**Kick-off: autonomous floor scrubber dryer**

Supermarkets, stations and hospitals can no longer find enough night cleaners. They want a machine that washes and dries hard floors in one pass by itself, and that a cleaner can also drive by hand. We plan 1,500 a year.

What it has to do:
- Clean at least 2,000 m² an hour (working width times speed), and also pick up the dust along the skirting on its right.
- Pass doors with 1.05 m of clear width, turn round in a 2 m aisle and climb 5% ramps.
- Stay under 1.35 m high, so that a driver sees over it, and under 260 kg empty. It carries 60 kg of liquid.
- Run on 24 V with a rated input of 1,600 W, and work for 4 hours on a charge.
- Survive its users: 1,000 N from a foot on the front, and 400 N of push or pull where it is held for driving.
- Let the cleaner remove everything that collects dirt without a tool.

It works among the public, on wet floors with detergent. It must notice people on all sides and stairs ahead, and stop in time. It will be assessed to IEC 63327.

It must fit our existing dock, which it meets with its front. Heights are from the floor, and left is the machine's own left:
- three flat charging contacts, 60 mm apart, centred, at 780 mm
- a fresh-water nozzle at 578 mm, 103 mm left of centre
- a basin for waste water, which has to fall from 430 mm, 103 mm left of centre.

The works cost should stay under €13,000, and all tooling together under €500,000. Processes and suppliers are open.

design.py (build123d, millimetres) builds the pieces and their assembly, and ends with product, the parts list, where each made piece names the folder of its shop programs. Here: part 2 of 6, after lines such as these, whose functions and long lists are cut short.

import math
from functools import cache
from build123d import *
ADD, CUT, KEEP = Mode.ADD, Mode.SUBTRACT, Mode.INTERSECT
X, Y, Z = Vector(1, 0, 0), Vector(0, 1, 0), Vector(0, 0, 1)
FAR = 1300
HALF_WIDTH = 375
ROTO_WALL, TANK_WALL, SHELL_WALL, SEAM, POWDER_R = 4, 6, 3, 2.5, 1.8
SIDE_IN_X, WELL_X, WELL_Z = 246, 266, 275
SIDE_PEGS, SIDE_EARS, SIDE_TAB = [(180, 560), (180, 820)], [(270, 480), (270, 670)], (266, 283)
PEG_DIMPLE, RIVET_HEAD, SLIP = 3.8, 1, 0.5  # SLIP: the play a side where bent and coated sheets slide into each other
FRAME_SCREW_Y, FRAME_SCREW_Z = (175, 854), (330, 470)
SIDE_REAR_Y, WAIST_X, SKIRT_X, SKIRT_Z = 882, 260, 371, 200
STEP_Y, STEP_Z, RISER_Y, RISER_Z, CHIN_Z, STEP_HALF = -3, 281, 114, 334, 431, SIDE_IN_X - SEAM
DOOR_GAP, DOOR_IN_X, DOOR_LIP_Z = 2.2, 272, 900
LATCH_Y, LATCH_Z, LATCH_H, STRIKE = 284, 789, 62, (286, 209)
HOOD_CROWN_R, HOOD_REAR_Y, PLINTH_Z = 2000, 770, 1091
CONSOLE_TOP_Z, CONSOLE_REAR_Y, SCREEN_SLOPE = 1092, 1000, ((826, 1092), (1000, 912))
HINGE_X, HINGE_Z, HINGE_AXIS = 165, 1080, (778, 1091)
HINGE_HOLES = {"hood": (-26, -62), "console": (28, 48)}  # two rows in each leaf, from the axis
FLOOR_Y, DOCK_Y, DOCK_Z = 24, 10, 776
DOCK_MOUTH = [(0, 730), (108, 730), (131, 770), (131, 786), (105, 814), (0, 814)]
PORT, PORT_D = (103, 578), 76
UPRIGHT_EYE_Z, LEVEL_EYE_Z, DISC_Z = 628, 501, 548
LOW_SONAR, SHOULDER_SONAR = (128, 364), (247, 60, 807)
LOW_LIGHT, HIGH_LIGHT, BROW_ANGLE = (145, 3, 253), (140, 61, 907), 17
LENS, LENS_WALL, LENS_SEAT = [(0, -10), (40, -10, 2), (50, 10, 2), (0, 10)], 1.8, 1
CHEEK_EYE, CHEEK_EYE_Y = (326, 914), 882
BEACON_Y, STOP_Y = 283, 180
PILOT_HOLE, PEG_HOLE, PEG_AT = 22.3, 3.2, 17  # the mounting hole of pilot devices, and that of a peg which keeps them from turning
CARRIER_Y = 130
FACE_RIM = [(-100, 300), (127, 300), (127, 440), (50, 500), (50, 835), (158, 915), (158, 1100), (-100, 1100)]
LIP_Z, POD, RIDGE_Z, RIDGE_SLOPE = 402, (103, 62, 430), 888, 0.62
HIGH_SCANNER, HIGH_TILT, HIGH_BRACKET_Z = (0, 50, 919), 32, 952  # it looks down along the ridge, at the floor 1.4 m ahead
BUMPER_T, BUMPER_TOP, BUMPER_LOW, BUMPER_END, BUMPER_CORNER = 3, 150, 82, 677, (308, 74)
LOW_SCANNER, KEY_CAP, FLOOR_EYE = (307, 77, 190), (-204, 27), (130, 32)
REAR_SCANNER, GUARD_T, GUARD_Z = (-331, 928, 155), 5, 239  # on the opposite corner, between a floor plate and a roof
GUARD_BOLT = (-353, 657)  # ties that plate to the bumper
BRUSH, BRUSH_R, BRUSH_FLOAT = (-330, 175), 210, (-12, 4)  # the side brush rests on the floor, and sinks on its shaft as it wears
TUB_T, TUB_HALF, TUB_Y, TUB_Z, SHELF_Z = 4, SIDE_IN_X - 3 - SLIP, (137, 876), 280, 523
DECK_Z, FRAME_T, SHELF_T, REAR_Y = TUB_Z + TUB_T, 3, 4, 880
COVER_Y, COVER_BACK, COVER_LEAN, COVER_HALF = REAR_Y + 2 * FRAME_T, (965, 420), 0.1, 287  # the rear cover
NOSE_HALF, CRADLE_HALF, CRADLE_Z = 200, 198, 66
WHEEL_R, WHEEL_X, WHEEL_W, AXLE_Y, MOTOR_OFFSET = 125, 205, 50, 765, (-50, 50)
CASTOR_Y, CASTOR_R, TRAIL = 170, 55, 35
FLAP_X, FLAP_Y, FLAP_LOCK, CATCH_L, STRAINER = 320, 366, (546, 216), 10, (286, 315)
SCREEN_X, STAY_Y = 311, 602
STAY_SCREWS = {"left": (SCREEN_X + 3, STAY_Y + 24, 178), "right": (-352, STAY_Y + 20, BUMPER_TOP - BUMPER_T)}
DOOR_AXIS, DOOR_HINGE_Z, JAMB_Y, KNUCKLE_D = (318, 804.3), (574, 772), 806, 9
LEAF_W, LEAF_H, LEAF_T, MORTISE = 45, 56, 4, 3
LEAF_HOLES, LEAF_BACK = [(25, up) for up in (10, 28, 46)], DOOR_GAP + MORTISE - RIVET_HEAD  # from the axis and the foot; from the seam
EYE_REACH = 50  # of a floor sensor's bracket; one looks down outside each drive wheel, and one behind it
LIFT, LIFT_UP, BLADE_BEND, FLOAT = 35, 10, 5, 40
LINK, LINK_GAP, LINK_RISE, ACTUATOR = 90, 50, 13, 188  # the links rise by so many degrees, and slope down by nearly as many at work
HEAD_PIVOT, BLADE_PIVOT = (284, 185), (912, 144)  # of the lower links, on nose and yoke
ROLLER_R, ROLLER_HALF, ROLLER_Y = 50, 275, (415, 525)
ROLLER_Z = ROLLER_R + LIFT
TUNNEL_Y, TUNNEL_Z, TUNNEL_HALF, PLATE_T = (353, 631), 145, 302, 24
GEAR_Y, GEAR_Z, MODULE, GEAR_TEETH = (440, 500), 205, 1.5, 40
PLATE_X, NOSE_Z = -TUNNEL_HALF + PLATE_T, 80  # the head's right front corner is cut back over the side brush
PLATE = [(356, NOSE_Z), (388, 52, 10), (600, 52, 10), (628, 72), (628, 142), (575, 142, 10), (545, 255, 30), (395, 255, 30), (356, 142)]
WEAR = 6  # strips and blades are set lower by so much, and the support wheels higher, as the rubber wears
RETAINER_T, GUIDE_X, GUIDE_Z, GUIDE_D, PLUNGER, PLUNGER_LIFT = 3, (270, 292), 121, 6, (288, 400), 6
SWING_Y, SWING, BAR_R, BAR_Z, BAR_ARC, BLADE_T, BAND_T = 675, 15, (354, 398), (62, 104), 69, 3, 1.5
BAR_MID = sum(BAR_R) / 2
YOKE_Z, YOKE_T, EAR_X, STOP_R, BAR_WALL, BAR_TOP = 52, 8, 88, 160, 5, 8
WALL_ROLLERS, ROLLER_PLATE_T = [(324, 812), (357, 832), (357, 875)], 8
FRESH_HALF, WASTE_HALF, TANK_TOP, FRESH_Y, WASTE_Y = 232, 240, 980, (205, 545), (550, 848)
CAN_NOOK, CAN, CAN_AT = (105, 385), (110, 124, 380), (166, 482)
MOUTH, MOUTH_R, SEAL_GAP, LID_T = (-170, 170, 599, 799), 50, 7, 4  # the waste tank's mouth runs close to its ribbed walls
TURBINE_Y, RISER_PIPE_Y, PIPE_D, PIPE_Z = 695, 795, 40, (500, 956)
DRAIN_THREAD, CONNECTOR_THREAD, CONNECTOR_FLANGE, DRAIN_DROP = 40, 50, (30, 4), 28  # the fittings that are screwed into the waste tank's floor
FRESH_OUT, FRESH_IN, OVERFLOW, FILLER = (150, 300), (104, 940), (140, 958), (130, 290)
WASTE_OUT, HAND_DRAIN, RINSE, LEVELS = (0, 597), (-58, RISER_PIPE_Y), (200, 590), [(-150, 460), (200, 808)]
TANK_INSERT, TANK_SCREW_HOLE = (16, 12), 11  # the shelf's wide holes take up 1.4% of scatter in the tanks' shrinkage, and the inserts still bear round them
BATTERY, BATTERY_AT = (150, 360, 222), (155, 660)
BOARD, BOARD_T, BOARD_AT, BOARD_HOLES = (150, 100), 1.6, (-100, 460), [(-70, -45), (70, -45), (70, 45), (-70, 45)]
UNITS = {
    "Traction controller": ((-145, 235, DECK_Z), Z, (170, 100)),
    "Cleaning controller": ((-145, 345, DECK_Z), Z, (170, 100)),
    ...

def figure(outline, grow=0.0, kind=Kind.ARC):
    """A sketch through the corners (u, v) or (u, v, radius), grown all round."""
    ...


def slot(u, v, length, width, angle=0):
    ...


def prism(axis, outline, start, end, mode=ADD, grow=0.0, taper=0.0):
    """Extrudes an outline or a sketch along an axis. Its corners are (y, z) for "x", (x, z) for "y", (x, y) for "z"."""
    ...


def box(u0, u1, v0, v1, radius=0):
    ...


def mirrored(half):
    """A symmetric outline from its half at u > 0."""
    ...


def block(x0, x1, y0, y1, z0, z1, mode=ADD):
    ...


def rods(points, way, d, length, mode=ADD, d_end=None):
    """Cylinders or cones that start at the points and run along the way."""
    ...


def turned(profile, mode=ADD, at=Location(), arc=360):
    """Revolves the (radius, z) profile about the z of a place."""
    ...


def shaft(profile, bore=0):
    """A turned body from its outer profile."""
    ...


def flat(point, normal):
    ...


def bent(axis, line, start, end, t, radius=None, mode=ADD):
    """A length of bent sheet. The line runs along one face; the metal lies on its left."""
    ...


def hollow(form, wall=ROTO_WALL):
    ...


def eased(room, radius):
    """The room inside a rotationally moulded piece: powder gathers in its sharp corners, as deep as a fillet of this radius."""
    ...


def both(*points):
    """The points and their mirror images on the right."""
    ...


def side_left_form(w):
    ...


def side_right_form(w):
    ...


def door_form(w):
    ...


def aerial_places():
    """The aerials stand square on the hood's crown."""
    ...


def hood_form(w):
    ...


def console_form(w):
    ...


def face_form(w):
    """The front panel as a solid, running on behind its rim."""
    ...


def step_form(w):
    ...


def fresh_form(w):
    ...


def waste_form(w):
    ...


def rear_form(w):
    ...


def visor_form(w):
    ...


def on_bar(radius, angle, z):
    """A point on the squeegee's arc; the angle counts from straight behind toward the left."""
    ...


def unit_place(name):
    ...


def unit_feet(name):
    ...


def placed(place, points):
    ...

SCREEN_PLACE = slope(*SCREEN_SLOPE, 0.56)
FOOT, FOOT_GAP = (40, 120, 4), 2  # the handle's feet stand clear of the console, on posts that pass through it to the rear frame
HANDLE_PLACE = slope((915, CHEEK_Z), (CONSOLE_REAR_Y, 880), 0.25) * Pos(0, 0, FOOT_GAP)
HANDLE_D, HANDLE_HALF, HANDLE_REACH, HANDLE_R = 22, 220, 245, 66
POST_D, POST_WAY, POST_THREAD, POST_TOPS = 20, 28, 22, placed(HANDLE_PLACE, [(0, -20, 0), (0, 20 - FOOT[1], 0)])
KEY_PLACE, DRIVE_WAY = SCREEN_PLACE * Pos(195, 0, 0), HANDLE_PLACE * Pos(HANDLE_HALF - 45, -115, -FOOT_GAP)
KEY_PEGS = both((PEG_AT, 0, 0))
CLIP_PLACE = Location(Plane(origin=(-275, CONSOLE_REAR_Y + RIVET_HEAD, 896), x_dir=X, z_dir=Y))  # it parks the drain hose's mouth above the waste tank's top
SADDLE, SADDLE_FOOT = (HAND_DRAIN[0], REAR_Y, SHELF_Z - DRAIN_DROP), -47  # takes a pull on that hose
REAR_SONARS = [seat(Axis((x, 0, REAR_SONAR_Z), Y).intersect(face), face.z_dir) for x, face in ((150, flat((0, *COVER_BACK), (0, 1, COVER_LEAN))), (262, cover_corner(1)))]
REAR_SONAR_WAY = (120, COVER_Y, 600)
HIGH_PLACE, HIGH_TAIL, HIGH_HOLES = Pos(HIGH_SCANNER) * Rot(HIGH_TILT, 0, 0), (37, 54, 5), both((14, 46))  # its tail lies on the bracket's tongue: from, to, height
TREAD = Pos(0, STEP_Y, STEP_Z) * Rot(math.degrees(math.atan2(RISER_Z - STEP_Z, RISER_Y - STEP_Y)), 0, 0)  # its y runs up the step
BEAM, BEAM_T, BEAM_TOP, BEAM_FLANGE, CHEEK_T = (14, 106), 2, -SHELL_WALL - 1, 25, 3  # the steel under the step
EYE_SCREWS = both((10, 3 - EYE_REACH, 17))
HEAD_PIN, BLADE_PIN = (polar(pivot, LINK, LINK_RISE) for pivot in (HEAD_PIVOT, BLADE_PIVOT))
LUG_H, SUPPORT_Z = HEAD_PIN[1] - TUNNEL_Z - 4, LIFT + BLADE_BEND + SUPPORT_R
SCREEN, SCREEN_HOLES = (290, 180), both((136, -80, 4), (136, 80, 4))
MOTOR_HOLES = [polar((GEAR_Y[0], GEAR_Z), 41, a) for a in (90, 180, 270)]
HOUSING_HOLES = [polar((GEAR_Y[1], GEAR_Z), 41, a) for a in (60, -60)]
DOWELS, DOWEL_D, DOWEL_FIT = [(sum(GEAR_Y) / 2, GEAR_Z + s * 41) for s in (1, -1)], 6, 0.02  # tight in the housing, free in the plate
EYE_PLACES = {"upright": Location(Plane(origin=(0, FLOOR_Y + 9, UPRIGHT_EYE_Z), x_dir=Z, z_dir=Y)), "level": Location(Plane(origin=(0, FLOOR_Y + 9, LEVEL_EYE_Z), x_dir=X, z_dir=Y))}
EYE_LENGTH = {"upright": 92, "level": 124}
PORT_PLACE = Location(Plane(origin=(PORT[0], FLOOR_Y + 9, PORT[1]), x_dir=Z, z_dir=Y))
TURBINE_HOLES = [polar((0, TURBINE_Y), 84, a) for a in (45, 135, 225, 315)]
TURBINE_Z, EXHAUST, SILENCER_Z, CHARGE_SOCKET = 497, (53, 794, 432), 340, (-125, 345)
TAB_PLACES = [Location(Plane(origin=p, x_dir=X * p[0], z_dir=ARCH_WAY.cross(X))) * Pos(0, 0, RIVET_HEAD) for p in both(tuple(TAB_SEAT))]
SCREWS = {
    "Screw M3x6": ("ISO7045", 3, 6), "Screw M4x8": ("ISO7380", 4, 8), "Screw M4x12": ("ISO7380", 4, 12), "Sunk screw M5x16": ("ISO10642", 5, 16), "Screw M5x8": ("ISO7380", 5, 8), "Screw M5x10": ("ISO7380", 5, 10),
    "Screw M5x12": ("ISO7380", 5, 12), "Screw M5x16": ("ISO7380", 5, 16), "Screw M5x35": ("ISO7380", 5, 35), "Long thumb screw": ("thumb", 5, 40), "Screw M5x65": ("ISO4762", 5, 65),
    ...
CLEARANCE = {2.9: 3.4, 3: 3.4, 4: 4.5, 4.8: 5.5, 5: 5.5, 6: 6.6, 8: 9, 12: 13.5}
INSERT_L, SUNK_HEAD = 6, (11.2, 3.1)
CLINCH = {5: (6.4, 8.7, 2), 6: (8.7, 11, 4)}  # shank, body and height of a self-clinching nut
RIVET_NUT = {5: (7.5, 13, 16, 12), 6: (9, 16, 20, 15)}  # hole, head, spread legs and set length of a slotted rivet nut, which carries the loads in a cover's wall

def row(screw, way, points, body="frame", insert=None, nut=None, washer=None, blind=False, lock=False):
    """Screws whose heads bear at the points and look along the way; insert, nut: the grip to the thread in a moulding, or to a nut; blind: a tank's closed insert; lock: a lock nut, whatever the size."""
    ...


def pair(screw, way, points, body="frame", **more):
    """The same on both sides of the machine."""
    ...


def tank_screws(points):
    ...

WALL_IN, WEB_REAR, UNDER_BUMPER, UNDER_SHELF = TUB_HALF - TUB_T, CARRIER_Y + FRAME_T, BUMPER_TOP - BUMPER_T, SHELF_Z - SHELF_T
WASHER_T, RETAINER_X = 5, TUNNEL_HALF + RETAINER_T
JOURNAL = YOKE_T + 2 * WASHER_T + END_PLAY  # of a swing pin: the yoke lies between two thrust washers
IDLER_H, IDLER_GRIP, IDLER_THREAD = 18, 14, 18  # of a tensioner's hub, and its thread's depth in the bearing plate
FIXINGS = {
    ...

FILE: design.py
    "bar": row("Knob", Z, both(on_bar(BAR_MID, 16, BAR_Z[1] + 4)), "squeegee"),
    "roller plates": row("Knob", Z, both(*[on_bar(BAR_MID, a, BAR_Z[1] + ROLLER_PLATE_T) for a in (42, 55)]), "squeegee"),
    "wall rollers": row("Roller screw", Z, both(*[(*p, BAR_Z[1] + ROLLER_PLATE_T) for p in WALL_ROLLERS]), "squeegee"),
    "batteries": row("Screw M6x14", Z, both(*[(BATTERY_AT[0] + x, BATTERY_AT[1] + y * (BATTERY[1] / 2 + 10), DECK_Z + 6) for x in (-20, 20) for y in (-1, 1)]), nut=10),
    **{name: row("Screw M5x10", way, placed(unit_place(name), unit_feet(name)), nut=3 + (TUB_T if way == Z else FRAME_T)) for name, (_, way, _) in UNITS.items()},
    "board": row("Screw M3x6", Y, [(BOARD_AT[0] + u, CARRIER_Y + 10 + BOARD_T, BOARD_AT[1] + v) for u, v in BOARD_HOLES]),
    "carrier": pair("Screw M6x12", X, [(SIDE_IN_X, FRAME_SCREW_Y[0], z) for z in FRAME_SCREW_Z], nut=7 + SLIP),
    "rear frame": pair("Screw M6x12", X, [(SIDE_IN_X, FRAME_SCREW_Y[1], z) for z in FRAME_SCREW_Z], nut=7 + SLIP),
    "shelf": pair("Screw M5x10", X, [(TUB_HALF, y, 503) for y in (260, 420, 780)], nut=8 + SLIP),
    "fresh tank": tank_screws([(-180, 250), (180, 250), (-180, 440), (60, 440)]),
    "waste tank": tank_screws(both((60, 695), (110, 620), (110, 778), (170, 695))),  # they tie its floor down against the vacuum
    **{f"side {side}": row("Screw M6x20", Y, [(s * x, COVER_Y, z) for x, z in SIDE_EARS], insert=FRAME_T) for side, s in (("left", 1), ("right", -1))},
    **{f"{side} pegs": row("Ball peg", -s * X, [(s * (SIDE_IN_X + PEG_DIMPLE), y, z) for y, z in SIDE_PEGS], insert=0) for side, s in (("left", 1), ("right", -1))},
    **{f"{side} tab": row("Screw M6x20", place.z_axis.direction, placed(place, [(0, 0, 4)]), insert=4) for side, place in zip(("left", "right"), TAB_PLACES)},
    "console": row("Screw M6x20", -Y, both((200, REAR_Y, 810), (200, REAR_Y, 950)), insert=3),
    "rear cover": row("Screw M6x20", Y, both(*[(200, COVER_Y + ROTO_WALL + 1.6, z) for _, z in SIDE_EARS]), nut=11.6, washer="Washer"),
    "hose saddle": row("Screw M5x8", -Y, [(SADDLE[0] + SADDLE_FOOT, REAR_Y - 3, SADDLE[2])], nut=3 + FRAME_T),
    "hose clip": row("Screw M5x16", CLIP_PLACE.z_axis.direction, placed(CLIP_PLACE, [(0, 0, 3)]), insert=3),
    "screen": row("Screw M4x8", SCREEN_PLACE.z_axis.direction, placed(SCREEN_PLACE, [(x, y, 3) for x, y, _ in SCREEN_HOLES]), insert=3),
    "handle": row("Bolt M8x20", -Y, both(*[(HANDLE_HALF, REAR_Y, top.Z) for top in POST_TOPS])),
    "step": row("Plastic screw 5x13", Y, both((215, WEB_REAR, 352), (215, WEB_REAR, 388))),
    "face": row("Plastic screw 5x13", Y, both((190, WEB_REAR, 413), (165, WEB_REAR, 957))),
    "brace": row("Screw M5x8", Y, both((120, WEB_REAR + 2, 878)), nut=5),
    **{name + " eye": row("Plastic screw 3x10", Y, placed(EYE_PLACES[name], both((length / 2 + 8, 0, 4)))) for name, length in EYE_LENGTH.items()},
    "port": row("Plastic screw 3x10", Y, placed(PORT_PLACE, both((PORT_D / 2 + 8, 0, 4)))),
    "door posts": row("Sunk screw M5x16", -Y, [(DOOR_AXIS[0] - u, JAMB_Y + LEAF_BACK - LEAF_T, z + up) for z in DOOR_HINGE_Z for u, up in LEAF_HOLES], insert=LEAF_T),
    "door leaves": row("Sunk screw M5x16", Y, [(DOOR_AXIS[0] - u, JAMB_Y - LEAF_BACK + LEAF_T, z + up) for z in DOOR_HINGE_Z for u, up in LEAF_HOLES], "door", LEAF_T),
    "latch": row("Screw M4x8", -X, [(DOOR_IN_X - 3, LATCH_Y + 16, LATCH_Z + h) for h in (-18, 18)], "door", 3),
    "hinge feet": row("Screw M5x16", Z, both(*[(HINGE_X + x, HINGE_AXIS[0] + y, HINGE_Z + 4) for x in (-18, 18) for y in HINGE_HOLES["console"]]), insert=4),
    "hinge leaves": row("Screw M5x16", Z, both(*[(HINGE_X + x, HINGE_AXIS[0] + y, HINGE_Z + 4) for x in (-18, 18) for y in HINGE_HOLES["hood"]]), "hood", 4),
    "beacon": row("Screw M4x8", Z, both((20, BEACON_Y, PLINTH_Z + 3)), "hood", 3),
}


def cleared(*names, depth=None):
    """Clearance holes for these rows of screws."""
    for name in names:
        _, d, length = SCREWS[FIXINGS[name]["screw"]]
        for point, way in FIXINGS[name]["seats"]:
            rods([point + way], -way, CLEARANCE[d], (depth or length) + 1, CUT)


def slotted(name):
    """Upright slots for a row of screws, in which a strip of rubber is set lower as it wears."""
    d = CLEARANCE[SCREWS[FIXINGS[name]["screw"]][1]]
    for point, way in FIXINGS[name]["seats"]:
        extrude(Plane(origin=point, x_dir=Z, z_dir=-way) * slot(WEAR / 2, 0, WEAR + d, d), 10, mode=CUT)


def tapped(*names, run=4):
    """Threads for these rows of screws, at their major diameter."""
    for name in names:
        _, d, length = SCREWS[FIXINGS[name]["screw"]]
        for point, way in FIXINGS[name]["seats"]:
            rods([point], -way, d, length + run, CUT)


def clinched(*names):
    """Holes for the shanks of these rows' self-clinching nuts."""
    for name in names:
        for point, way in FIXINGS[name]["seats"]:
            rods([point - way * (FIXINGS[name]["grip"] + 1)], way, CLINCH[SCREWS[FIXINGS[name]["screw"]][1]][0], 6, CUT)


def inserted(*names):
    """Holes through one wall for the brass inserts or rivet nuts of these rows."""
    for name in names:
        d = SCREWS[FIXINGS[name]["screw"]][1]
        for point, way in FIXINGS[name]["seats"]:
            rods([point - way * (FIXINGS[name]["grip"] - 1)], -way, RIVET_NUT[d][0] if d in RIVET_NUT else d + 1, INSERT_L + 2, CUT)


def bossed(name, grip, length):
    """Bosses with pilot holes for a row of plastic screws; they begin one grip under the heads."""
    d = SCREWS[FIXINGS[name]["screw"]][1]
    for point, way in FIXINGS[name]["seats"]:
        rods([point - way * grip], -way, 1.9 * d, length, d_end=1.9 * d + 0.03 * length)
        rods([point - way * grip], -way, round(0.8 * d, 1), length - 0.8, CUT, round(0.8 * d, 1) - 0.02 * length)


# ---------------------------------------------------------------- covers and tanks
def sonar_holes(s):
    rods([(s * (SHOULDER_SONAR[0] + 1), *SHOULDER_SONAR[1:])], -s * X, 18, 8, CUT)
    rods([(s * (SIDE_IN_X - 60), *SHOULDER_SONAR[1:])], s * X, 8, 35, CUT)  # the sensor's lead


def make_side_left():
    with BuildPart() as side:
        add(side_left_form(0))
        add(eased(side_left_form(ROTO_WALL), POWDER_R), mode=CUT)
        inserted("side left", "left pegs", "left tab", "door posts")
        sonar_holes(1)
    return side.part


def make_side_right():
    with BuildPart() as side:
        add(side_right_form(0))
        add(eased(side_right_form(ROTO_WALL), POWDER_R), mode=CUT)
        inserted("side right", "right pegs", "right tab")
        sonar_holes(-1)
    return side.part


def make_door():
    with BuildPart() as door:
        hollow(door_form)
        inserted("door leaves", "latch")
    return door.part


def make_hood():
    with BuildPart() as hood:
        hollow(hood_form)
        inserted("hinge leaves", "beacon")
        rods([(0, STOP_Y, PLINTH_Z + 1)], -Z, PILOT_HOLE, 8, CUT)
        rods([(0, STOP_Y + PEG_AT, PLINTH_Z + 1)], -Z, PEG_HOLE, 8, CUT)
        rods([(0, STOP_Y, 985)], Z, 60, 20, CUT)  # the way to its nut and terminals
        rods([(0, BEACON_Y, PLINTH_Z + 1)], -Z, 12, 8, CUT)
        with Locations(*aerial_places()):
            Cylinder(6, 14, mode=CUT)
        rods([(-200, 720, 1005)], Z, 20, 22, CUT)  # the hood's loom
    return hood.part


def make_console():
    with BuildPart() as console:
        add(console_form(0))
        add(console_form(ROTO_WALL + 1).solid().offset_3d([], 1), mode=CUT)  # the powder rounds the corners inside
        inserted("console", "screen", "hose clip", "hinge feet")
        rods([point for point, _ in FIXINGS["handle"]["seats"]], Y, POST_WAY, CONSOLE_REAR_Y - REAR_Y, CUT)
        rods([(-100, REAR_Y, 900)], Y, 30, 10, CUT)  # loom
        rods(placed(SCREEN_PLACE, [(0, 0, 1)]), -SCREEN_PLACE.z_axis.direction, 20, 8, CUT)
        rods(placed(KEY_PLACE, [(0, 0, 1)]), -KEY_PLACE.z_axis.direction, PILOT_HOLE, 8, CUT)
        rods(placed(KEY_PLACE * Pos(0, 0, 1), KEY_PEGS), -KEY_PLACE.z_axis.direction, PEG_HOLE, 8, CUT)
        rods(placed(DRIVE_WAY, [(0, 0, 1)]), -DRIVE_WAY.z_axis.direction, LEAD_WAY_D, 8, CUT)
        rods(both((CHEEK_EYE[0], CHEEK_EYE_Y - 1, CHEEK_EYE[1])), Y, 8, 7, CUT)
    return console.part


def make_rear_cover():
    with BuildPart() as cover:
        hollow(rear_form)
        cleared("rear cover")
        rods([point + way for point, way in FIXINGS["rear cover"]["seats"]], Y, 16, 90, CUT)  # the driver's way
        rods([(x, COVER_Y - 1, z) for x, z in both(*SIDE_EARS)], Y, 13, 7, CUT)  # room for the heads of the sides' screws
        with Locations(*REAR_SONARS):
            Cylinder(9, 12, mode=CUT)
        rods([REAR_SONAR_WAY], Y, LEAD_WAY_D, ROTO_WALL, CUT)
    return cover.part


def make_fresh_tank():
    with BuildPart() as tank:
        hollow(fresh_form, TANK_WALL)
        rods([(*FRESH_OUT, SHELF_Z - 1)], Z, 24, 8, CUT)
        rods([(FRESH_IN[0], FRESH_Y[0] - 1, FRESH_IN[1])], Y, 24, 8, CUT)
        rods([(OVERFLOW[0], CAN_NOOK[1] + 1, OVERFLOW[1])], -Y, 24, 8, CUT)
        rods([(*FILLER, TANK_TOP + 1)], -Z, 50, 8, CUT)
        rods([(*LEVELS[0], TANK_TOP + 1)], -Z, 24, 8, CUT)
    return tank.part


def make_waste_tank():
    with BuildPart() as tank:
        hollow(waste_form, TANK_WALL)
        prism("z", box(*MOUTH, MOUTH_R), TANK_TOP - TANK_WALL - 1, TANK_TOP + 1, CUT)
        rods([(0, y, SHELF_Z - 1) for y in (TURBINE_Y, RISER_PIPE_Y)], Z, CONNECTOR_THREAD + 1, 8, CUT)
        rods([(*p, SHELF_Z - 1) for p in (WASTE_OUT, HAND_DRAIN)], Z, DRAIN_THREAD + 1, 8, CUT)
        rods([(*p, TANK_TOP + 1) for p in (LEVELS[1], RINSE)], -Z, 24, 8, CUT)
    return tank.part


LID_Z, LID_PINS = TANK_TOP + SEAL_GAP, both((120, MOUTH[2] + 8), (120, MOUTH[3] - 8), (MOUTH[1] - 8, 699))


def make_tank_lid():
    """Lies loose on the seal and follows the tank's roof; the vacuum draws it down, and six pins keep it in place."""
    front = MOUTH[2] - 28
    with BuildPart() as lid:
        prism("z", box(*MOUTH, MOUTH_R), LID_Z, LID_Z + LID_T, grow=16)
        bent("x", [(front, LID_Z + 19), (front, LID_Z), (MOUTH[2], LID_Z)], -50, 50, LID_T)  # grip
        rods([(*p, LID_Z) for p in LID_PINS], Z, GUIDE_D, LID_T, CUT)
    return lid.part


def make_standpipe():
    with BuildPart() as pipe:
        with BuildSketch():
            Circle(PIPE_D / 2)
            Circle(PIPE_D / 2 - 2, mode=CUT)
        extrude(amount=PIPE_Z[1] - PIPE_Z[0])
    return pipe.part


def high_light(s):
    """The place of an upper light, its z pointing out of the panel."""
    outward = Vector(s * math.sin(math.radians(BROW_ANGLE)), -math.cos(math.radians(BROW_ANGLE)), 0)
    return Location(Plane(origin=(s * HIGH_LIGHT[0], *HIGH_LIGHT[1:]), x_dir=Z.cross(outward) + Z * 0.15 * s, z_dir=outward))


LIGHT_PLACES = [high_light(1), high_light(-1), *[Location(Plane(origin=p, x_dir=X, z_dir=-Y)) for p in both(LOW_LIGHT)]]


def lens_seats(places):
    """Each lens lies in a shallow seat with a bevelled rim."""
    for place in places:
        extrude(place * figure(mirrored(LENS), 1 + 1.5 * LENS_SEAT), -LENS_SEAT, taper=55, mode=CUT)


@cache
def face_core():
    """All that lies behind the front panel's inner face and rim."""
    with BuildPart() as core:
        add(face_form(SHELL_WALL))
        with BuildPart():
            block(-400, 400, -100, 400, 200, 1200)
            prism("x", FACE_RIM, -500, 500, CUT)
        block(-400, 400, RISER_Y + 7, 400, 200, 440)
    return core.part

def make_front_panel():
    with BuildPart() as panel:
        add(face_form(0))
        block(-235, 235, RISER_Y + 4, RISER_Y + 7, LIP_Z, CHIN_Z + 2)  # lip behind the step cover
        add(face_core(), mode=CUT)
        for (point, way), length in zip(FIXINGS["face"]["seats"], (10, 17.5, 10, 17.5)):
            rods([point - way * FRAME_T], -way, 9, length, d_end=9.3)
            rods([point - way * FRAME_T], -way, 3.8, max(length - 2, 10.5), CUT, 3.6)
        for name in ("upright eye", "level eye", "port"):
            bossed(name, 4, 6.8)
        prism("y", figure(mirrored(DOCK_MOUTH), -9), DOCK_Y - 1, DOCK_Y + 4, CUT)
        prism("y", slot(0, UPRIGHT_EYE_Z, EYE_LENGTH["upright"] + 3, 29, 90), FLOOR_Y - 0.1, FLOOR_Y + 3.1, CUT, taper=15)
        prism("y", slot(0, LEVEL_EYE_Z, EYE_LENGTH["level"] + 3, 29), FLOOR_Y - 0.1, FLOOR_Y + 3.1, CUT, taper=15)
        rods([(PORT[0], FLOOR_Y - 0.1, PORT[1])], Y, PORT_D, 3.2, CUT, PORT_D - 3)
        rods([(0, FLOOR_Y - 0.1, DISC_Z)], Y, 31, 0.8, CUT, 29)
        rods([(-102, DOCK_Y, DOCK_MOUTH[0][1] + 6)], X, 5, 204)  # the bead at the flaps' foot
        with BuildPart(mode=CUT):  # the shallow field round the scanner's window
            prism("y", box(-47, 47, RIDGE_Z - 3, 935, 4), -30, 140, taper=0.6)
            split(bisect_by=flat((0, 0, RIDGE_Z - 1), (0, -RIDGE_SLOPE, 1)), keep=Keep.TOP)
        prism("y", box(-42, 42, RIDGE_Z + 5, 961, 5), -30, 140, CUT, taper=0.6)  # scanner's window
        lens_seats(LIGHT_PLACES[:2])
        prism("y", box(POD[0] - 44, POD[0] + 44, 380, 464, 6), 0, 135, CUT, taper=0.6)  # drain's notch
        rods([place.position - Y * 3 for place in LIGHT_PLACES[:2]], Y, 8, 10, CUT, 7.6)
    return panel.part


def make_step_cover():
    with BuildPart() as cover:
        hollow(step_form, SHELL_WALL)
        block(-STEP_HALF, STEP_HALF, -100, 200, SKIRT_Z, CHIN_Z - 2, KEEP)
        bossed("step", FRAME_T, CARRIER_Y - RISER_Y - 2.2)
        rods([(x, RISER_Y + 7, z) for x, z in both(LOW_SONAR)], Y, 25, ROTO_WALL - 2, d_end=24)  # the sensors' barbs catch behind a wall of 4
        rods([(x, RISER_Y, z) for x, z in both(LOW_SONAR)], Y, 18, 10, CUT)
        lens_seats(LIGHT_PLACES[2:])
        rods([place.position - Y for place in LIGHT_PLACES[2:]], Y, 8, 6, CUT)
    return cover.part


def make_step_beam():  # carries a foot on the step
    (front, rear), low = BEAM, BEAM_TOP - BEAM_FLANGE
    with BuildPart() as beam:
        bent("x", [(rear, low), (rear, BEAM_TOP), (front, BEAM_TOP), (front, low)], 4 - STEP_HALF, STEP_HALF - 4, BEAM_T)
    return beam.part


def make_step_cheek():  # welded into the beam, and screwed to the nose
    under = lambda along, down=0: tuple(placed(TREAD, [(0, along, BEAM_TOP - BEAM_T - down)])[0])[1:]
    front, rear, clear = BEAM[0] + 2 * BEAM_T + 1, BEAM[1] - 2 * BEAM_T - 1, BEAM_FLANGE + 3
    low, high = SKIRT_Z + 4, TUB_Z - 6  # between the scanner's slot and the tub
    with BuildPart() as cheek:
        prism("x", [under(front), under(rear), (*under(rear, clear), 4), (128, high, 10), (186, high, 8), (186, 240, 10), (122, low, 10), (95, low, 10), (*under(front, clear), 10)], 0, CHEEK_T)
        rods([(0, point.Y, point.Z) for point, way in FIXINGS["step beam"]["seats"] if way == X], X, CLEARANCE[6], CHEEK_T, CUT)
    return cheek.part


VISOR_RIM = [(-30, 935), (62, 935), (140, 983.4), (140, 1000), (-30, 1000)]


def make_visor():
    with BuildPart() as visor:
        hollow(visor_form, SHELL_WALL)
        prism("x", VISOR_RIM, -100, 100, KEEP)
        bossed("visor", 3, 28.8)
    return visor.part


def lens_form(w):
    return prism("z", figure(mirrored(LENS), -w), -1 if w else 0, 5 - w, Mode.PRIVATE, taper=12)


def make_lens():
    with BuildPart() as lens:
        hollow(lens_form, LENS_WALL)
    return lens.part


def make_dock_flap():
    with BuildPart() as flap:
        with BuildSketch():
            RectangleRounded(60, 52, 1)
        extrude(amount=2)
    return flap.part


def handle_path():
    return [(HANDLE_HALF, 0), (HANDLE_HALF, -HANDLE_REACH), (-HANDLE_HALF, -HANDLE_REACH), (-HANDLE_HALF, 0)]


def make_handle():
    with BuildPart() as handle:
        with BuildLine() as path:
            FilletPolyline(*handle_path(), radius=HANDLE_R)
        with BuildSketch(Plane(origin=(HANDLE_HALF, 0, 0), z_dir=-Y)):
            Circle(HANDLE_D / 2)
            Circle(HANDLE_D / 2 - 2, mode=CUT)
        sweep(path=path.line)
    return handle.part


def make_handle_foot():
    with BuildPart() as foot:
        prism("z", box(-FOOT[0] / 2, FOOT[0] / 2, -FOOT[1], 0, 10), 0, FOOT[2])
    return foot.part


def handle_post(top):
    """Welded under a foot, and bolted to the rear frame."""
    root = (0, REAR_Y + FRAME_T, top.Z)
    with BuildPart() as post:
        rods([root], Y, POST_D, CONSOLE_REAR_Y - REAR_Y)
        split(bisect_by=Plane(HANDLE_PLACE), keep=Keep.BOTTOM)
        rods([root], Y, 8, POST_THREAD, CUT)
    return post.part


def make_short_handle_post():
    return handle_post(POST_TOPS[0])


def make_long_handle_post():
    return handle_post(POST_TOPS[1])


# ---------------------------------------------------------------- chassis
def channel(half, floor, top):
    """The outer face of a U that opens upward."""
    return [(-half, top), (-half, floor), (half, floor), (half, top)]


DECK_WAYS = {"drives": (0, 630), "brush": (-27, 425), "nose": (-150, 162), "strainer": (200, 335), "water": (110, 395)}  # for cables and hoses
NOSE_WAY, REAR_WAY, DOSING_WAY, FLOOR_EYE_WAY = (190, 178), (-62, 350), (170, 396), (110, 110)
OVERFLOW_WAYS = [(OVERFLOW[0], CAN_NOOK[1] + 15), (70, 430)]  # through shelf and deck
WAY_D, SMALL_WAY_D, LEAD_WAY_D = 36, 24, 14  # holes for grommets
DECK_UNITS, UPRIGHT_UNITS = ([name for name, (_, way, _) in UNITS.items() if (way == Z) == level] for level in (True, False))


def make_tub():
    with BuildPart() as tub:
        bent("y", channel(TUB_HALF, TUB_Z, UNDER_SHELF - SHELF_T), *TUB_Y, TUB_T)
        prism("z", box(-24, 68, HEAD_PIN[0] - 26, HEAD_PIN[0] + 24, 8), TUB_Z - 1, DECK_Z + 1, CUT)  # head's actuator
        rods([(*p, TUB_Z - 1) for p in DECK_WAYS.values()], Z, WAY_D, 6, CUT)
        rods([(*OVERFLOW_WAYS[1], TUB_Z - 1)], Z, SMALL_WAY_D, 6, CUT)
        prism("z", box(-55, 55, 670, 740, 20), TUB_Z - 1, DECK_Z + 1, CUT)  # the turbine's cooling air
        prism("x", box(215, 455, 320, 480, 20), -TUB_HALF, TUB_HALF, CUT)  # pumps, fuses and board are reached from either side
        clinched("batteries", "carrier", "rear frame", *DECK_UNITS)
        cleared("shelf")
    return tub.part


def make_nose():
    with BuildPart() as nose:
        bent("y", channel(NOSE_HALF, BUMPER_TOP, TUB_Z), 70, HEAD_PIVOT[0] + 18, 4)
        prism("x", [(60, 190), (TUB_Y[0], TUB_Z), (60, TUB_Z)], -300, 300, CUT)
        rods([(-300, *NOSE_WAY)], X, SMALL_WAY_D, 600, CUT)
        rods(both((*FLOOR_EYE_WAY, BUMPER_TOP)), Z, LEAD_WAY_D, 4, CUT)
        cleared("bumper", "castor")
        clinched("step beam")
        tapped("nose pivots")
    return nose.part


def make_nose_rib():  # spreads the castor's load
    floor = BUMPER_TOP + 4
    with BuildPart() as rib:
        prism("y", mirrored([(NOSE_HALF - 10, floor), (NOSE_HALF - 10, floor + 10, 4), (70, floor + 26, 20)]), CASTOR_Y - 2.5, CASTOR_Y + 2.5)
    return rib.part


STAY_LOW, STAY_HIGH = BUMPER_TOP + 12, SKIRT_Z - 4


def stay_web(s, reach):
    """Reaches from under the tub, over the head, to a bumper's arm."""
    outline = [(130, TUB_Z), (130, TUB_Z - 6), (190, 235, 30), (190, 200, 20), (215, STAY_LOW, 20), (reach, STAY_LOW), (reach, STAY_HIGH), (258, STAY_HIGH, 6), (258, 252, 10), (233, TUB_Z)]
    prism("y", [(s * x, *rest) for x, *rest in outline], STAY_Y - 2, STAY_Y + 2)


def make_stay_left():
    with BuildPart() as stay:
        stay_web(1, SCREEN_X - 20)
        bent("z", [(SCREEN_X - 22, STAY_Y - 2), (SCREEN_X, STAY_Y - 2), (SCREEN_X, STAY_SCREWS["left"][1] + 12)], STAY_LOW, STAY_HIGH, 4)
        clinched("left stay", "left floor eye")
    return stay.part


def make_stay_right():
    x, y, _ = STAY_SCREWS["right"]
    with BuildPart() as stay:
        stay_web(-1, 14 - x)
        bent("x", [(STAY_Y - 2, STAY_LOW + 2), (STAY_Y - 2, BUMPER_TOP), (y + 11, BUMPER_TOP)], x - 14, x + 14, 4)
        clinched("right stay", "right floor eye")
    return stay.part


def make_sensor_bracket():  # the origin lies where its floor sensor snaps in
    with BuildPart() as bracket:
        bent("x", [(-EYE_REACH, 30), (-EYE_REACH, -3), (20, -3)], -19, 19, 3)
        rods([(0, 0, 0)], -Z, 28, 3, CUT)
        rods(EYE_SCREWS, -Y, CLEARANCE[5], 3, CUT)
    return bracket.part


def make_side_tab():  # the origin lies on its screw, under the side
    with BuildPart() as tab:
        prism("z", [(TUB_HALF - SIDE_TAB[0], -22), (12, -12, 8), (12, 12, 8), (TUB_HALF - SIDE_TAB[0], 22)], 0, 4)
        rods([(0, 0, 0)], Z, CLEARANCE[6], 4, CUT)
    return tab.part


def make_side_ear():  # welded behind the rear frame; a side is screwed to it, and the rear cover through it
    with BuildPart() as ear:
        prism("y", box(-50, 50, -20, 20, 8), 0, FRAME_T)
        rods(both((35, 0, 0)), Y, CLEARANCE[6], FRAME_T, CUT)
    return ear.part


def make_cradle():  # carries both gearmotors
    with BuildPart() as cradle:
        bent("y", channel(CRADLE_HALF, CRADLE_Z, TUB_Z), SWING_Y - 28, 862, 5)
        rods([(-300, AXLE_Y, WHEEL_R)], X, 40.4, 600, CUT)
        cleared("drive left", "drive right", "swing pins")
    return cradle.part


def bumper_rim():
    """The bumper's outer corners, from the left arm's end round the front."""
    left = [(HALF_WIDTH, BUMPER_END), (HALF_WIDTH, BUMPER_CORNER[1]), (BUMPER_CORNER[0], 0)]
    return left + [(-x, y) for x, y in left[::-1]]


def make_bumper():
    t, drop, rim = BUMPER_T, BUMPER_TOP - BUMPER_LOW, [Vector(*p, BUMPER_TOP) for p in bumper_rim()]
    raised = BUMPER_TOP - 104  # the right corner clears the side brush
    tooth = [(0, drop), (22, drop), (52, 19, 6)]
    hems = [  # each flange's lower edge, as (distance along it, depth)
        [*tooth, (410, 19, 8), (410, drop), (603, drop)],
        [(0, drop), (100, drop)],
        [(0, drop), (378, drop), (424, raised), (616, raised)],
        [(0, raised), (100, raised)],
        [(0, raised), (193, raised), (193, 19, 8), *[(603 - u, *rest) for u, *rest in tooth[::-1]]],
    ]
    with BuildPart() as bumper:
        prism("z", figure([(HALF_WIDTH, 800), *bumper_rim()[1:-1], (-HALF_WIDTH, 800)], -2 * t, Kind.INTERSECTION), UNDER_BUMPER, BUMPER_TOP)
        prism("z", [(-400, BUMPER_END), (-335, BUMPER_END), (-335, 275, 15), (310, 275, 15), (310, BUMPER_END), (400, BUMPER_END), (400, 900), (-400, 900)], 100, 200, CUT)
        for a, b, hem in zip(rim, rim[1:], hems):
            length, edge = (b - a).length, Plane(origin=a, x_dir=b - a, z_dir=Z)
            first, last = (0, 0) if a == rim[0] else (4.5, 1.7), (0, 0) if b == rim[-1] else (4.5, 1.7)
            with BuildPart(mode=Mode.PRIVATE) as flange:
                bent("x", [(0, -2 * t - 3), (0, 0), (-2 * t - 1, 0)], first[0], length - last[0], t)
                foot = [(min(max(u, first[1]), length - last[1]), -depth, *radius) for u, depth, *radius in hem]
                prism("y", [(first[1], -2 * t - 2), *foot, (length - last[1], -2 * t - 2)], -t, 0)
            add(edge.location * flange.part)
        rods([(*LOW_SCANNER[:2], 140)], Z, 74, 20, CUT)
        rods([(*BRUSH, 140)], Z, 24, 20, CUT)
        rods(both((*FLOOR_EYE, 140)), Z, 28, 20, CUT)
        rods(both((*FLOOR_EYE_WAY, 140)), Z, LEAD_WAY_D + 4, 20, CUT)
        rods([(343, 331, 140)], Z, 12, 20, CUT)
        rods([(328, y, 140) for y in (366, 490, 619)], Z, 7, 20, CUT)
        rods([(*p, 140) for p in ((-335, 86), (-315, 86), (-270, 22), (-253, 38))], Z, 5, 20, CUT)
        prism("z", box(KEY_CAP[0] - 12, KEY_CAP[0] + 12, KEY_CAP[1] - 12, KEY_CAP[1] + 12, 3), 140, 160, CUT)
        rods([(0, -1, 130)], Y, 7, 5, CUT)
        for x in (-100, 165):
            prism("y", slot(x, 118, 24, 3, 90), -1, 4, CUT)
        rods([(-400, y, z) for y, z in ((92, 130), (245, 126), (660, 128))], X, 7, 800, CUT)
        cleared("bumper", "right stay", "castor", "brush motor", "guard arm")
        clinched("low bracket")
        tapped("bumper corner", run=0)
    return bumper.part


def make_side_screen():
    with BuildPart() as screen:
        prism("x", [(FLAP_Y, BUMPER_TOP), (BUMPER_END - 7, BUMPER_TOP), (BUMPER_END - 7, SKIRT_Z - 5, 4), (FLAP_Y, SKIRT_Z - 5, 4)], SCREEN_X, SCREEN_X + 3)
        cleared("left stay")
    return screen.part


BAND_Y = 66  # far enough back for the corner's scanner to see across the whole front


def make_slot_band():
    with BuildPart() as band:
        bent("z", [(-345, 135), (-345, 104), (-262, 104), (-224, BAND_Y), (205, BAND_Y), (240, 125)], BUMPER_TOP, SKIRT_Z - 1, 2)
    return band.part


def make_low_bracket():
    x, y, z = LOW_SCANNER
    with BuildPart() as bracket:
        bent("x", [(y, z), (138, z), (138, BUMPER_TOP), (175, BUMPER_TOP)], x - 52, x - 8, 3)  # the leg stands inboard, out of the beam along the flank
        prism("z", [(x - 44, y - 48), (x + 6, y - 48), (x + 50, y + 1), (x + 50, y + 48, 6), (x - 52, y + 48), (x - 52, y - 20)], z, z + 3)
        rods([(x, y + 30, z - 1)], Z, 10, 5, CUT)
        cleared("low scanner", "low bracket")
    return bracket.part


GUARD_WEB = (REAR_SCANNER[0] + 19, REAR_SCANNER[0] + 69)  # it stands in the scanner's blind quarter, outside the wheel


def guard_rim():
    """The outer corners of floor plate and roof, which stand proud of the scanner."""
    x, y, _ = REAR_SCANNER
    return [(GUARD_WEB[1], y + 5, 10), (x + 31, y + 52, 25), (-HALF_WIDTH, y + 52, 30)]


def make_rear_bracket():  # hangs from the rear frame; its arm runs forward to the bumper, and takes a knock from behind
    (_, y, z), back, (outer, inner) = REAR_SCANNER, REAR_Y + FRAME_T, GUARD_WEB
    low, front, arm = z - GUARD_T, back + 3 * GUARD_T, GUARD_BOLT[0] + 18
    with BuildPart() as bracket:
        bent("x", [(back, z + 12), (back, low), (y, low)], outer, inner, GUARD_T)
        web = [(outer, z + 8), (inner, z + 8), (inner, z + 22, 8), (-166, 286, 10), (-166, 352, 10), (-238, 352, 10), (-238, 280, 10), (outer, GUARD_Z + 12, 5)]
        prism("y", web, back, back + GUARD_T)
        prism("z", [(inner, front), *guard_rim(), (-HALF_WIDTH, GUARD_BOLT[1] - 16, 8), (arm, GUARD_BOLT[1] - 16, 8), (arm, front - 30, 20), (outer - 8, front, 4)], low, z)
        cleared("rear scanner", "rear bracket")
        prism("z", slot(*GUARD_BOLT, 17, CLEARANCE[8], 90), low, z, CUT)
    return bracket.part


def make_scanner_roof():  # welded to the rear bracket
    front = REAR_Y + FRAME_T + GUARD_T
    with BuildPart() as roof:
        prism("z", [(GUARD_WEB[1] + 30, front), *guard_rim(), (-HALF_WIDTH, front, 15)], GUARD_Z, GUARD_Z + GUARD_T)
    return roof.part


def make_high_bracket():
    start, _, height = HIGH_TAIL
    tip, way = placed(HIGH_PLACE, [(0, y, height - 3) for y in (start, HIGH_HOLES[0][1])])
    knee = tip.Y + (HIGH_BRACKET_Z - tip.Z) / math.tan(math.radians(HIGH_TILT))
    with BuildPart() as bracket:
        bent("x", [(tip.Y, tip.Z), (knee, HIGH_BRACKET_Z), (CARRIER_Y - 3, HIGH_BRACKET_Z), (CARRIER_Y - 3, 924)], -34, 34, 3)
        rods([way], HIGH_PLACE.z_axis.direction, 10, 3, CUT)  # the scanner's lead
        cleared("high scanner", "visor")
        clinched("high bracket")
    return bracket.part


def make_side_plate():
    with BuildPart() as plate:
        bent("y", [(FLAP_X, SKIRT_Z - 2), (FLAP_X, TUB_Z), (223, TUB_Z)], 228, FLAP_Y - 1, 2)
        cleared("strainer")
        rods([(*SIDE_TAB, TUB_Z)], -Z, 14, 2, CUT)  # the way to the side's screw
    return plate.part


def make_side_flap():
    with BuildPart() as flap:
        prism("x", [(FLAP_Y + 1, SKIRT_Z - 2, 2), (563, SKIRT_Z - 2, 2), (563, 243, 5), (522, 291, 5), (FLAP_Y + 1, 291, 2)], FLAP_X - 2, FLAP_X)
        rods([(FLAP_X - 3, *FLAP_LOCK)], X, 12.3, 4, CUT)
    return flap.part


def make_flap_keeper():  # the flap's magnet holds on it
    x, (y, z) = FLAP_X - CATCH_L, FLAP_LOCK
    with BuildPart() as keeper:
        bent("y", [(x, 245), (x, TUB_Z), (223, TUB_Z)], 440, 500, 3)
        prism("x", [(440, 250), (440, z + 14, 10), (470, z - 10, 10), (y + 10, z - 10, 4), (y + 10, z + 12, 4), (500, 250)], x - 3, x)
    return keeper.part


CARRIER_BUSH_Z = (312, DOCK_Z + 24, 850)
CARRIER_WAYS = [(PORT, 44), ((POD[0], 480), 46), ((0, 560), WAY_D), *[((0, z), SMALL_WAY_D) for z in CARRIER_BUSH_Z], *[(p, 26) for p in both(LOW_SONAR)]]
STANDOFF_D, BRACE_Z = 4.2, 900


def make_carrier():
    with BuildPart() as carrier:
        bent("z", [(-SIDE_IN_X, 197), (-SIDE_IN_X, CARRIER_Y), (SIDE_IN_X, CARRIER_Y), (SIDE_IN_X, 197)], 292, 845, FRAME_T)
        prism("y", mirrored([(190, 800), (190, 967, 6), (142, 967, 6), (125, 946, 6)]), CARRIER_Y, WEB_REAR)
        for (x, z), d in CARRIER_WAYS:
            rods([(x, CARRIER_Y - 1, z)], Y, d, 5, CUT)
        rods([point + Y for point, _ in FIXINGS["board"]["seats"]], -Y, STANDOFF_D, 14, CUT)
        clinched("brace", *UPRIGHT_UNITS)
        rods([(-SIDE_IN_X, *p) for p in SIDE_PEGS], X, LEAD_WAY_D, 2 * SIDE_IN_X, CUT)
        cleared("carrier", "step", "face", "high bracket")
    return carrier.part


def make_brace():
    with BuildPart() as brace:
        bent("x", [(WEB_REAR + 2, 866), (WEB_REAR + 2, BRACE_Z), (166, BRACE_Z), (166, 987)], -205, 205, 2)
        cleared("brace")
    return brace.part


def make_rear_frame():  # a channel up to the top, which takes the handle's load
    rear = REAR_Y + FRAME_T
    with BuildPart() as frame:
        bent("z", [(SIDE_IN_X, 836), (SIDE_IN_X, rear), (-SIDE_IN_X, rear), (-SIDE_IN_X, 836)], 292, 975, FRAME_T)
        for window in (box(-88, 40, 395, 518, 20), box(-165, 165, 550, 690, 20), box(-165, 165, 740, 935, 20)):
            prism("y", window, REAR_Y - 1, rear + 1, CUT)
        for (x, z), d in ((REAR_WAY, WAY_D), ((EXHAUST[0], SILENCER_Z), 36), (CHARGE_SOCKET, 30)):
            rods([(x, REAR_Y - 1, z)], Y, d, 5, CUT)
        clinched("rear cover", "rear bracket", "silencer", "rear floor eyes", "hose saddle")
        cleared("rear frame", "console", "handle")
    return frame.part


def make_shelf():
    half, way = WALL_IN - SLIP, 2 * CONNECTOR_FLANGE[0] + 6
    with BuildPart() as shelf:
        bent("y", [(half, 491), (half, SHELF_Z), (-half, SHELF_Z), (-half, 491)], FRESH_Y[0] + 2, WASTE_Y[1] - 2, SHELF_T)
        rods([(0, y, UNDER_SHELF) for y in (TURBINE_Y, WASTE_OUT[1])], Z, way, SHELF_T, CUT)
        prism("z", slot(HAND_DRAIN[0] / 2, RISER_PIPE_Y, way - HAND_DRAIN[0], way), UNDER_SHELF, SHELF_Z, CUT)
        rods([(*OVERFLOW_WAYS[0], UNDER_SHELF)], Z, SMALL_WAY_D, SHELF_T, CUT)
        rods([(*FRESH_OUT, UNDER_SHELF)], Z, 38, SHELF_T, CUT)
        rods([(*DOSING_WAY, UNDER_SHELF)], Z, LEAD_WAY_D, SHELF_T, CUT)
        rods([(*p, UNDER_SHELF) for p in TURBINE_HOLES], Z, 5, SHELF_T, CUT)  # self-clinching studs
        clinched("shelf")
        rods([(p.X, p.Y, UNDER_SHELF) for name in ("fresh tank", "waste tank") for p, _ in FIXINGS[name]["seats"]], Z, TANK_SCREW_HOLE, SHELF_T, CUT)
    return shelf.part


def make_can_fence():
    x, y = CAN_AT[0] + CAN[0] / 2 + 4, CAN_AT[1] - CAN[1] / 2 - 4
    with BuildPart() as fence:
        bent("z", [(CAN_NOOK[0] + 20, y), (x, y), (x, FRESH_Y[1] - 10)], SHELF_Z, SHELF_Z + 25, 2)
    return fence.part


# ---------------------------------------------------------------- lifts
LINK_W, BUSH_D, HEAD_FORK_HALF, SQUEEGEE_FORK_HALF = 24, 12, NOSE_HALF - 5, EAR_X + 5


def lift_fork(half):
    """Two links and the web that joins them; the origin lies on the fixed pivot."""
    with BuildPart() as fork:
        bent("y", [(half, 0), (half, LINK_W), (-half, LINK_W), (-half, 0)], 26, LINK - 36, 4)
        for s in (1, -1):
            prism("x", slot(LINK / 2, 0, LINK + LINK_W, LINK_W), s * half, s * (half - 4))
        rods([(-half - 1, y, 0) for y in (0, LINK)], X, BUSH_D, 2 * half + 2, CUT)
    return fork.part


def make_head_fork():
    return lift_fork(HEAD_FORK_HALF)


def make_squeegee_fork():
    return lift_fork(SQUEEGEE_FORK_HALF)


PIN_WAY, CLEVIS_HALF = 10.2, 14.5


def pin_plate(outline, pin):
    with BuildPart() as plate:
        prism("x", outline, -2.5, 2.5)
        rods([(-3, *pin)], X, PIN_WAY, 6, CUT)
    return plate.part


def make_lug():  # one stands on each side of an actuator's rod; the origin lies on the pin, at the slot's top
    with BuildPart() as lug:
        prism("x", [(-13, -LUG_H), (13, -LUG_H), (13, 12, 11), (-13, 12, 11)], -2, 2)
        prism("x", slot(0, -FLOAT / 2, FLOAT + PIN_WAY, PIN_WAY, 90), -2, 2, CUT)
    return lug.part


def make_post():
    y, z = HEAD_PIN[0], HEAD_PIN[1] + ACTUATOR
    return pin_plate([(y + 30, DECK_Z), (y + 85, DECK_Z), (y + 50, z + 14, 15), (y - 12, z + 14, 10), (y - 12, z - 11, 10), (y + 30, z - 11, 5)], (y, z))


def make_mast():  # leans back between the upper fork and the silencer
    y, z, foot, root = BLADE_PIN[0], BLADE_PIN[1] + ACTUATOR, YOKE_Z + YOKE_T, BLADE_PIVOT[0] + 10
    rear = [(root, foot), (root, 232, 20), (y - 28, 290, 20), (y - 28, z - 11, 6), (y + 12, z - 11, 10), (y + 12, z + 14, 10)]
    return pin_plate([*rear, (y - 60, z + 14, 20), (y - 60, 305, 20), (root - 36, 240, 30), (root - 36, foot)], (y, z))


CLEVIS_PIN, CLIP_GROOVE = [(4.4, -33), (5, -32.4), (5, 0), (7.5, 0), (7.5, 2.5), (7, 3)], (4, -30.55, -29.5)  # groove for DIN 6799 8


def groove(radius, start, end):
    turned(box(radius, radius + 5, start, end), CUT)


def make_clevis_pin():
    with BuildPart() as pin:
        shaft(CLEVIS_PIN)
        groove(*CLIP_GROOVE)
    return pin.part


def make_yoke():  # thick enough for a foot on the squeegee
    y, z = BLADE_PIVOT[0], BLADE_PIVOT[1] + LINK_GAP
    with BuildPart() as yoke:
        bent("y", channel(EAR_X, YOKE_Z, z + 12), y - 15, y + 15, YOKE_T, 12)
        prism("z", mirrored([(32, SWING_Y - 32, 28), (120, y - 85, 30), (120, y - 55, 15), (EAR_X - 21, y - 26, 10), (EAR_X - 21, y)]), YOKE_Z, YOKE_Z + YOKE_T)
        rods([(0, SWING_Y, YOKE_Z)], Z, 20.3, YOKE_T, CUT)
        with BuildSketch(Plane.XY.offset(YOKE_Z)):  # the second pin runs here; beyond its ends the bar would meet the bumper, and the yoke the motors
            with BuildLine(mode=Mode.PRIVATE) as path:
                CenterArc((0, SWING_Y), STOP_R, 90 - SWING, 2 * SWING)
            SlotArc(path.wire(), 20.4)
        extrude(amount=YOKE_T, mode=CUT)
        tapped("yoke pivots")
    return yoke.part


SWING_PIN = 12.5, [(9.5, 0), (10, -0.5), (10, -JOURNAL), (22, -JOURNAL), (22, -JOURNAL - 3.5), (21.5, -JOURNAL - 4)]
THRUST_WASHER = 20.5, [(26, WASHER_T - 0.1), (26, 0)]


def make_swing_pin():  # a flanged sleeve, bolted from below into a nut on the cradle; the origin lies on the cradle
    return ring(*SWING_PIN)


def ring(bore, profile):
    with BuildPart() as part:
        shaft(profile, bore)
    return part.part


def make_thrust_washer():
    return ring(*THRUST_WASHER)


# ---------------------------------------------------------------- roller head
WATER_IN, GUTTER_Z, GUTTER_TOP, GUTTER_HALF, TRAY_Z = (240, TUNNEL_Y[0] + 14), 121, 135, ROLLER_HALF - 5, 54
TRAY_DRAIN_Y, TRAY_TAB_Y, TRAY_TAB_Z = 603, (582, 612), 118


def make_tunnel():
    front, rear = TUNNEL_Y
    with BuildPart() as tunnel:
        bent("x", [(rear, 70), (rear, TUNNEL_Z), (front, TUNNEL_Z), (front, 70)], -TUNNEL_HALF, TUNNEL_HALF - 2, 3, 4)
        block(-400, PLATE_X, 0, FAR, TUNNEL_Z - 10, 200, CUT)
        prism("y", [(-310, 60), (-310, NOSE_Z), (-260, NOSE_Z), (-220, 60)], front, front + 3, CUT)
        rods([(*p, TUNNEL_Z + 1) for p in (WATER_IN, PLUNGER)], -Z, 10, 5, CUT)
        rods([(x, front, GUIDE_Z) for x in GUIDE_X], Y, GUIDE_D, rear - front, CUT)
        cleared("plate front", "plate rear")
    return tunnel.part


def make_water_strip():
    front = TUNNEL_Y[0] + 3
    with BuildPart() as strip:
        bent("x", [(front + 1.5, 100), (front + 1.5, GUTTER_Z), (front + 22, GUTTER_Z), (front + 22, GUTTER_TOP)], -GUTTER_HALF, GUTTER_HALF, 1.5)
        rods([(x, WATER_IN[1], GUTTER_Z - 1) for x in range(-250, 251, 25)], Z, 2.5, 4, CUT)  # 1.2 l/min stands 5 deep over them
    return strip.part


def make_gutter_end():
    front = TUNNEL_Y[0] + 3
    with BuildPart() as end:
        prism("x", box(front, front + 22, GUTTER_Z, GUTTER_TOP, 1), 0, 1.5)
    return end.part


def make_tray_rail():  # the tray slides out on it to the left, once the retainer is off
    rear, front = TUNNEL_Y[1] + 1.5, ROLLER_Y[1] + ROLLER_R - 0.5
    with BuildPart() as rail:
        bent("x", [(front, TRAY_Z + 8), (front, TRAY_Z - 1.5), (rear, TRAY_Z - 1.5), (rear, 82)], -250, 250, 1.5)
        for x in (-165, 0, 165):  # the tray drains through these
            prism("z", slot(x, TRAY_DRAIN_Y, 150, 16), TRAY_Z - 1.5, TRAY_Z, CUT)
    return rail.part

def make_head_bracket():
    y, z = HEAD_PIN
    with BuildPart() as bracket:
        bent("y", channel(NOSE_HALF, TUNNEL_Z, z + LINK_GAP + 12), y - 13, y + 15, 4, 5)
        tapped("head pivots")
    return bracket.part


BEARING_D, BEARING_W, BEARING_SEAT = 32, 9, 31.99  # 6002-2RS, stainless, in a K6 bore
SEAT_DEPTH, SHAFT_WAY, MOTOR_WAY, PILOT_D, COUNTERBORE = PLATE_T - 4, 26, 22, 27, (11, 7)  # the ways take shaft seals 20 x 26 x 4 and 10 x 22 x 7
SEAT_X = -TUNNEL_HALF + SEAT_DEPTH
PLATE_SEATS = [(ROLLER_Y[0], ROLLER_Z), (ROLLER_Y[1], ROLLER_Z), (GEAR_Y[1], GEAR_Z)]
CIRCLIP_T, CIRCLIP_GROOVE_D, CIRCLIP_GROOVE_W = 1.2, 33.7, 1.3  # DIN 472, 32 x 1.2; it holds each shaft's locating bearing against its shoulder
CIRCLIP_X = SEAT_X - BEARING_W - 0.1  # the groove's inner flank


def make_bearing_plate():
    outer = -TUNNEL_HALF
    with BuildPart() as plate:
        prism("x", PLATE, outer, PLATE_X)
        rods([(outer, *p) for p in PLATE_SEATS], X, BEARING_SEAT, SEAT_DEPTH, CUT)
        rods([(CIRCLIP_X, *p) for p in PLATE_SEATS], -X, CIRCLIP_GROOVE_D, CIRCLIP_GROOVE_W, CUT)
        rods([(outer, *p) for p in PLATE_SEATS], X, SHAFT_WAY, PLATE_T, CUT)
        rods([(outer, GEAR_Y[0], GEAR_Z)], X, MOTOR_WAY, PLATE_T, CUT)
        rods([(outer, *p) for p in MOTOR_HOLES + HOUSING_HOLES], X, *COUNTERBORE, CUT)
        rods([(outer, *p) for p in DOWELS], X, DOWEL_D + DOWEL_FIT, PLATE_T, CUT)
        cleared("motor", "gear housing")
        tapped("plate front", "plate rear", "belt cover", "strip right")
        rods([(outer, p.Y, p.Z) for p, _ in FIXINGS["tensioners"]["seats"]], X, 6, IDLER_THREAD, CUT)
    return plate.part


GEAR_ROOM_D, GEAR_ROOM, HOUSING_D = 67, 12, 98
FLOATING_SEAT, FLOATING_DEPTH = 32.02, BEARING_W + 1  # H7, with end room: the countershaft's second bearing slides in, already pressed onto its shaft
NIPPLE = (PLATE_X + GEAR_ROOM / 2, GEAR_Y[1] + HOUSING_D / 2, GEAR_Z)
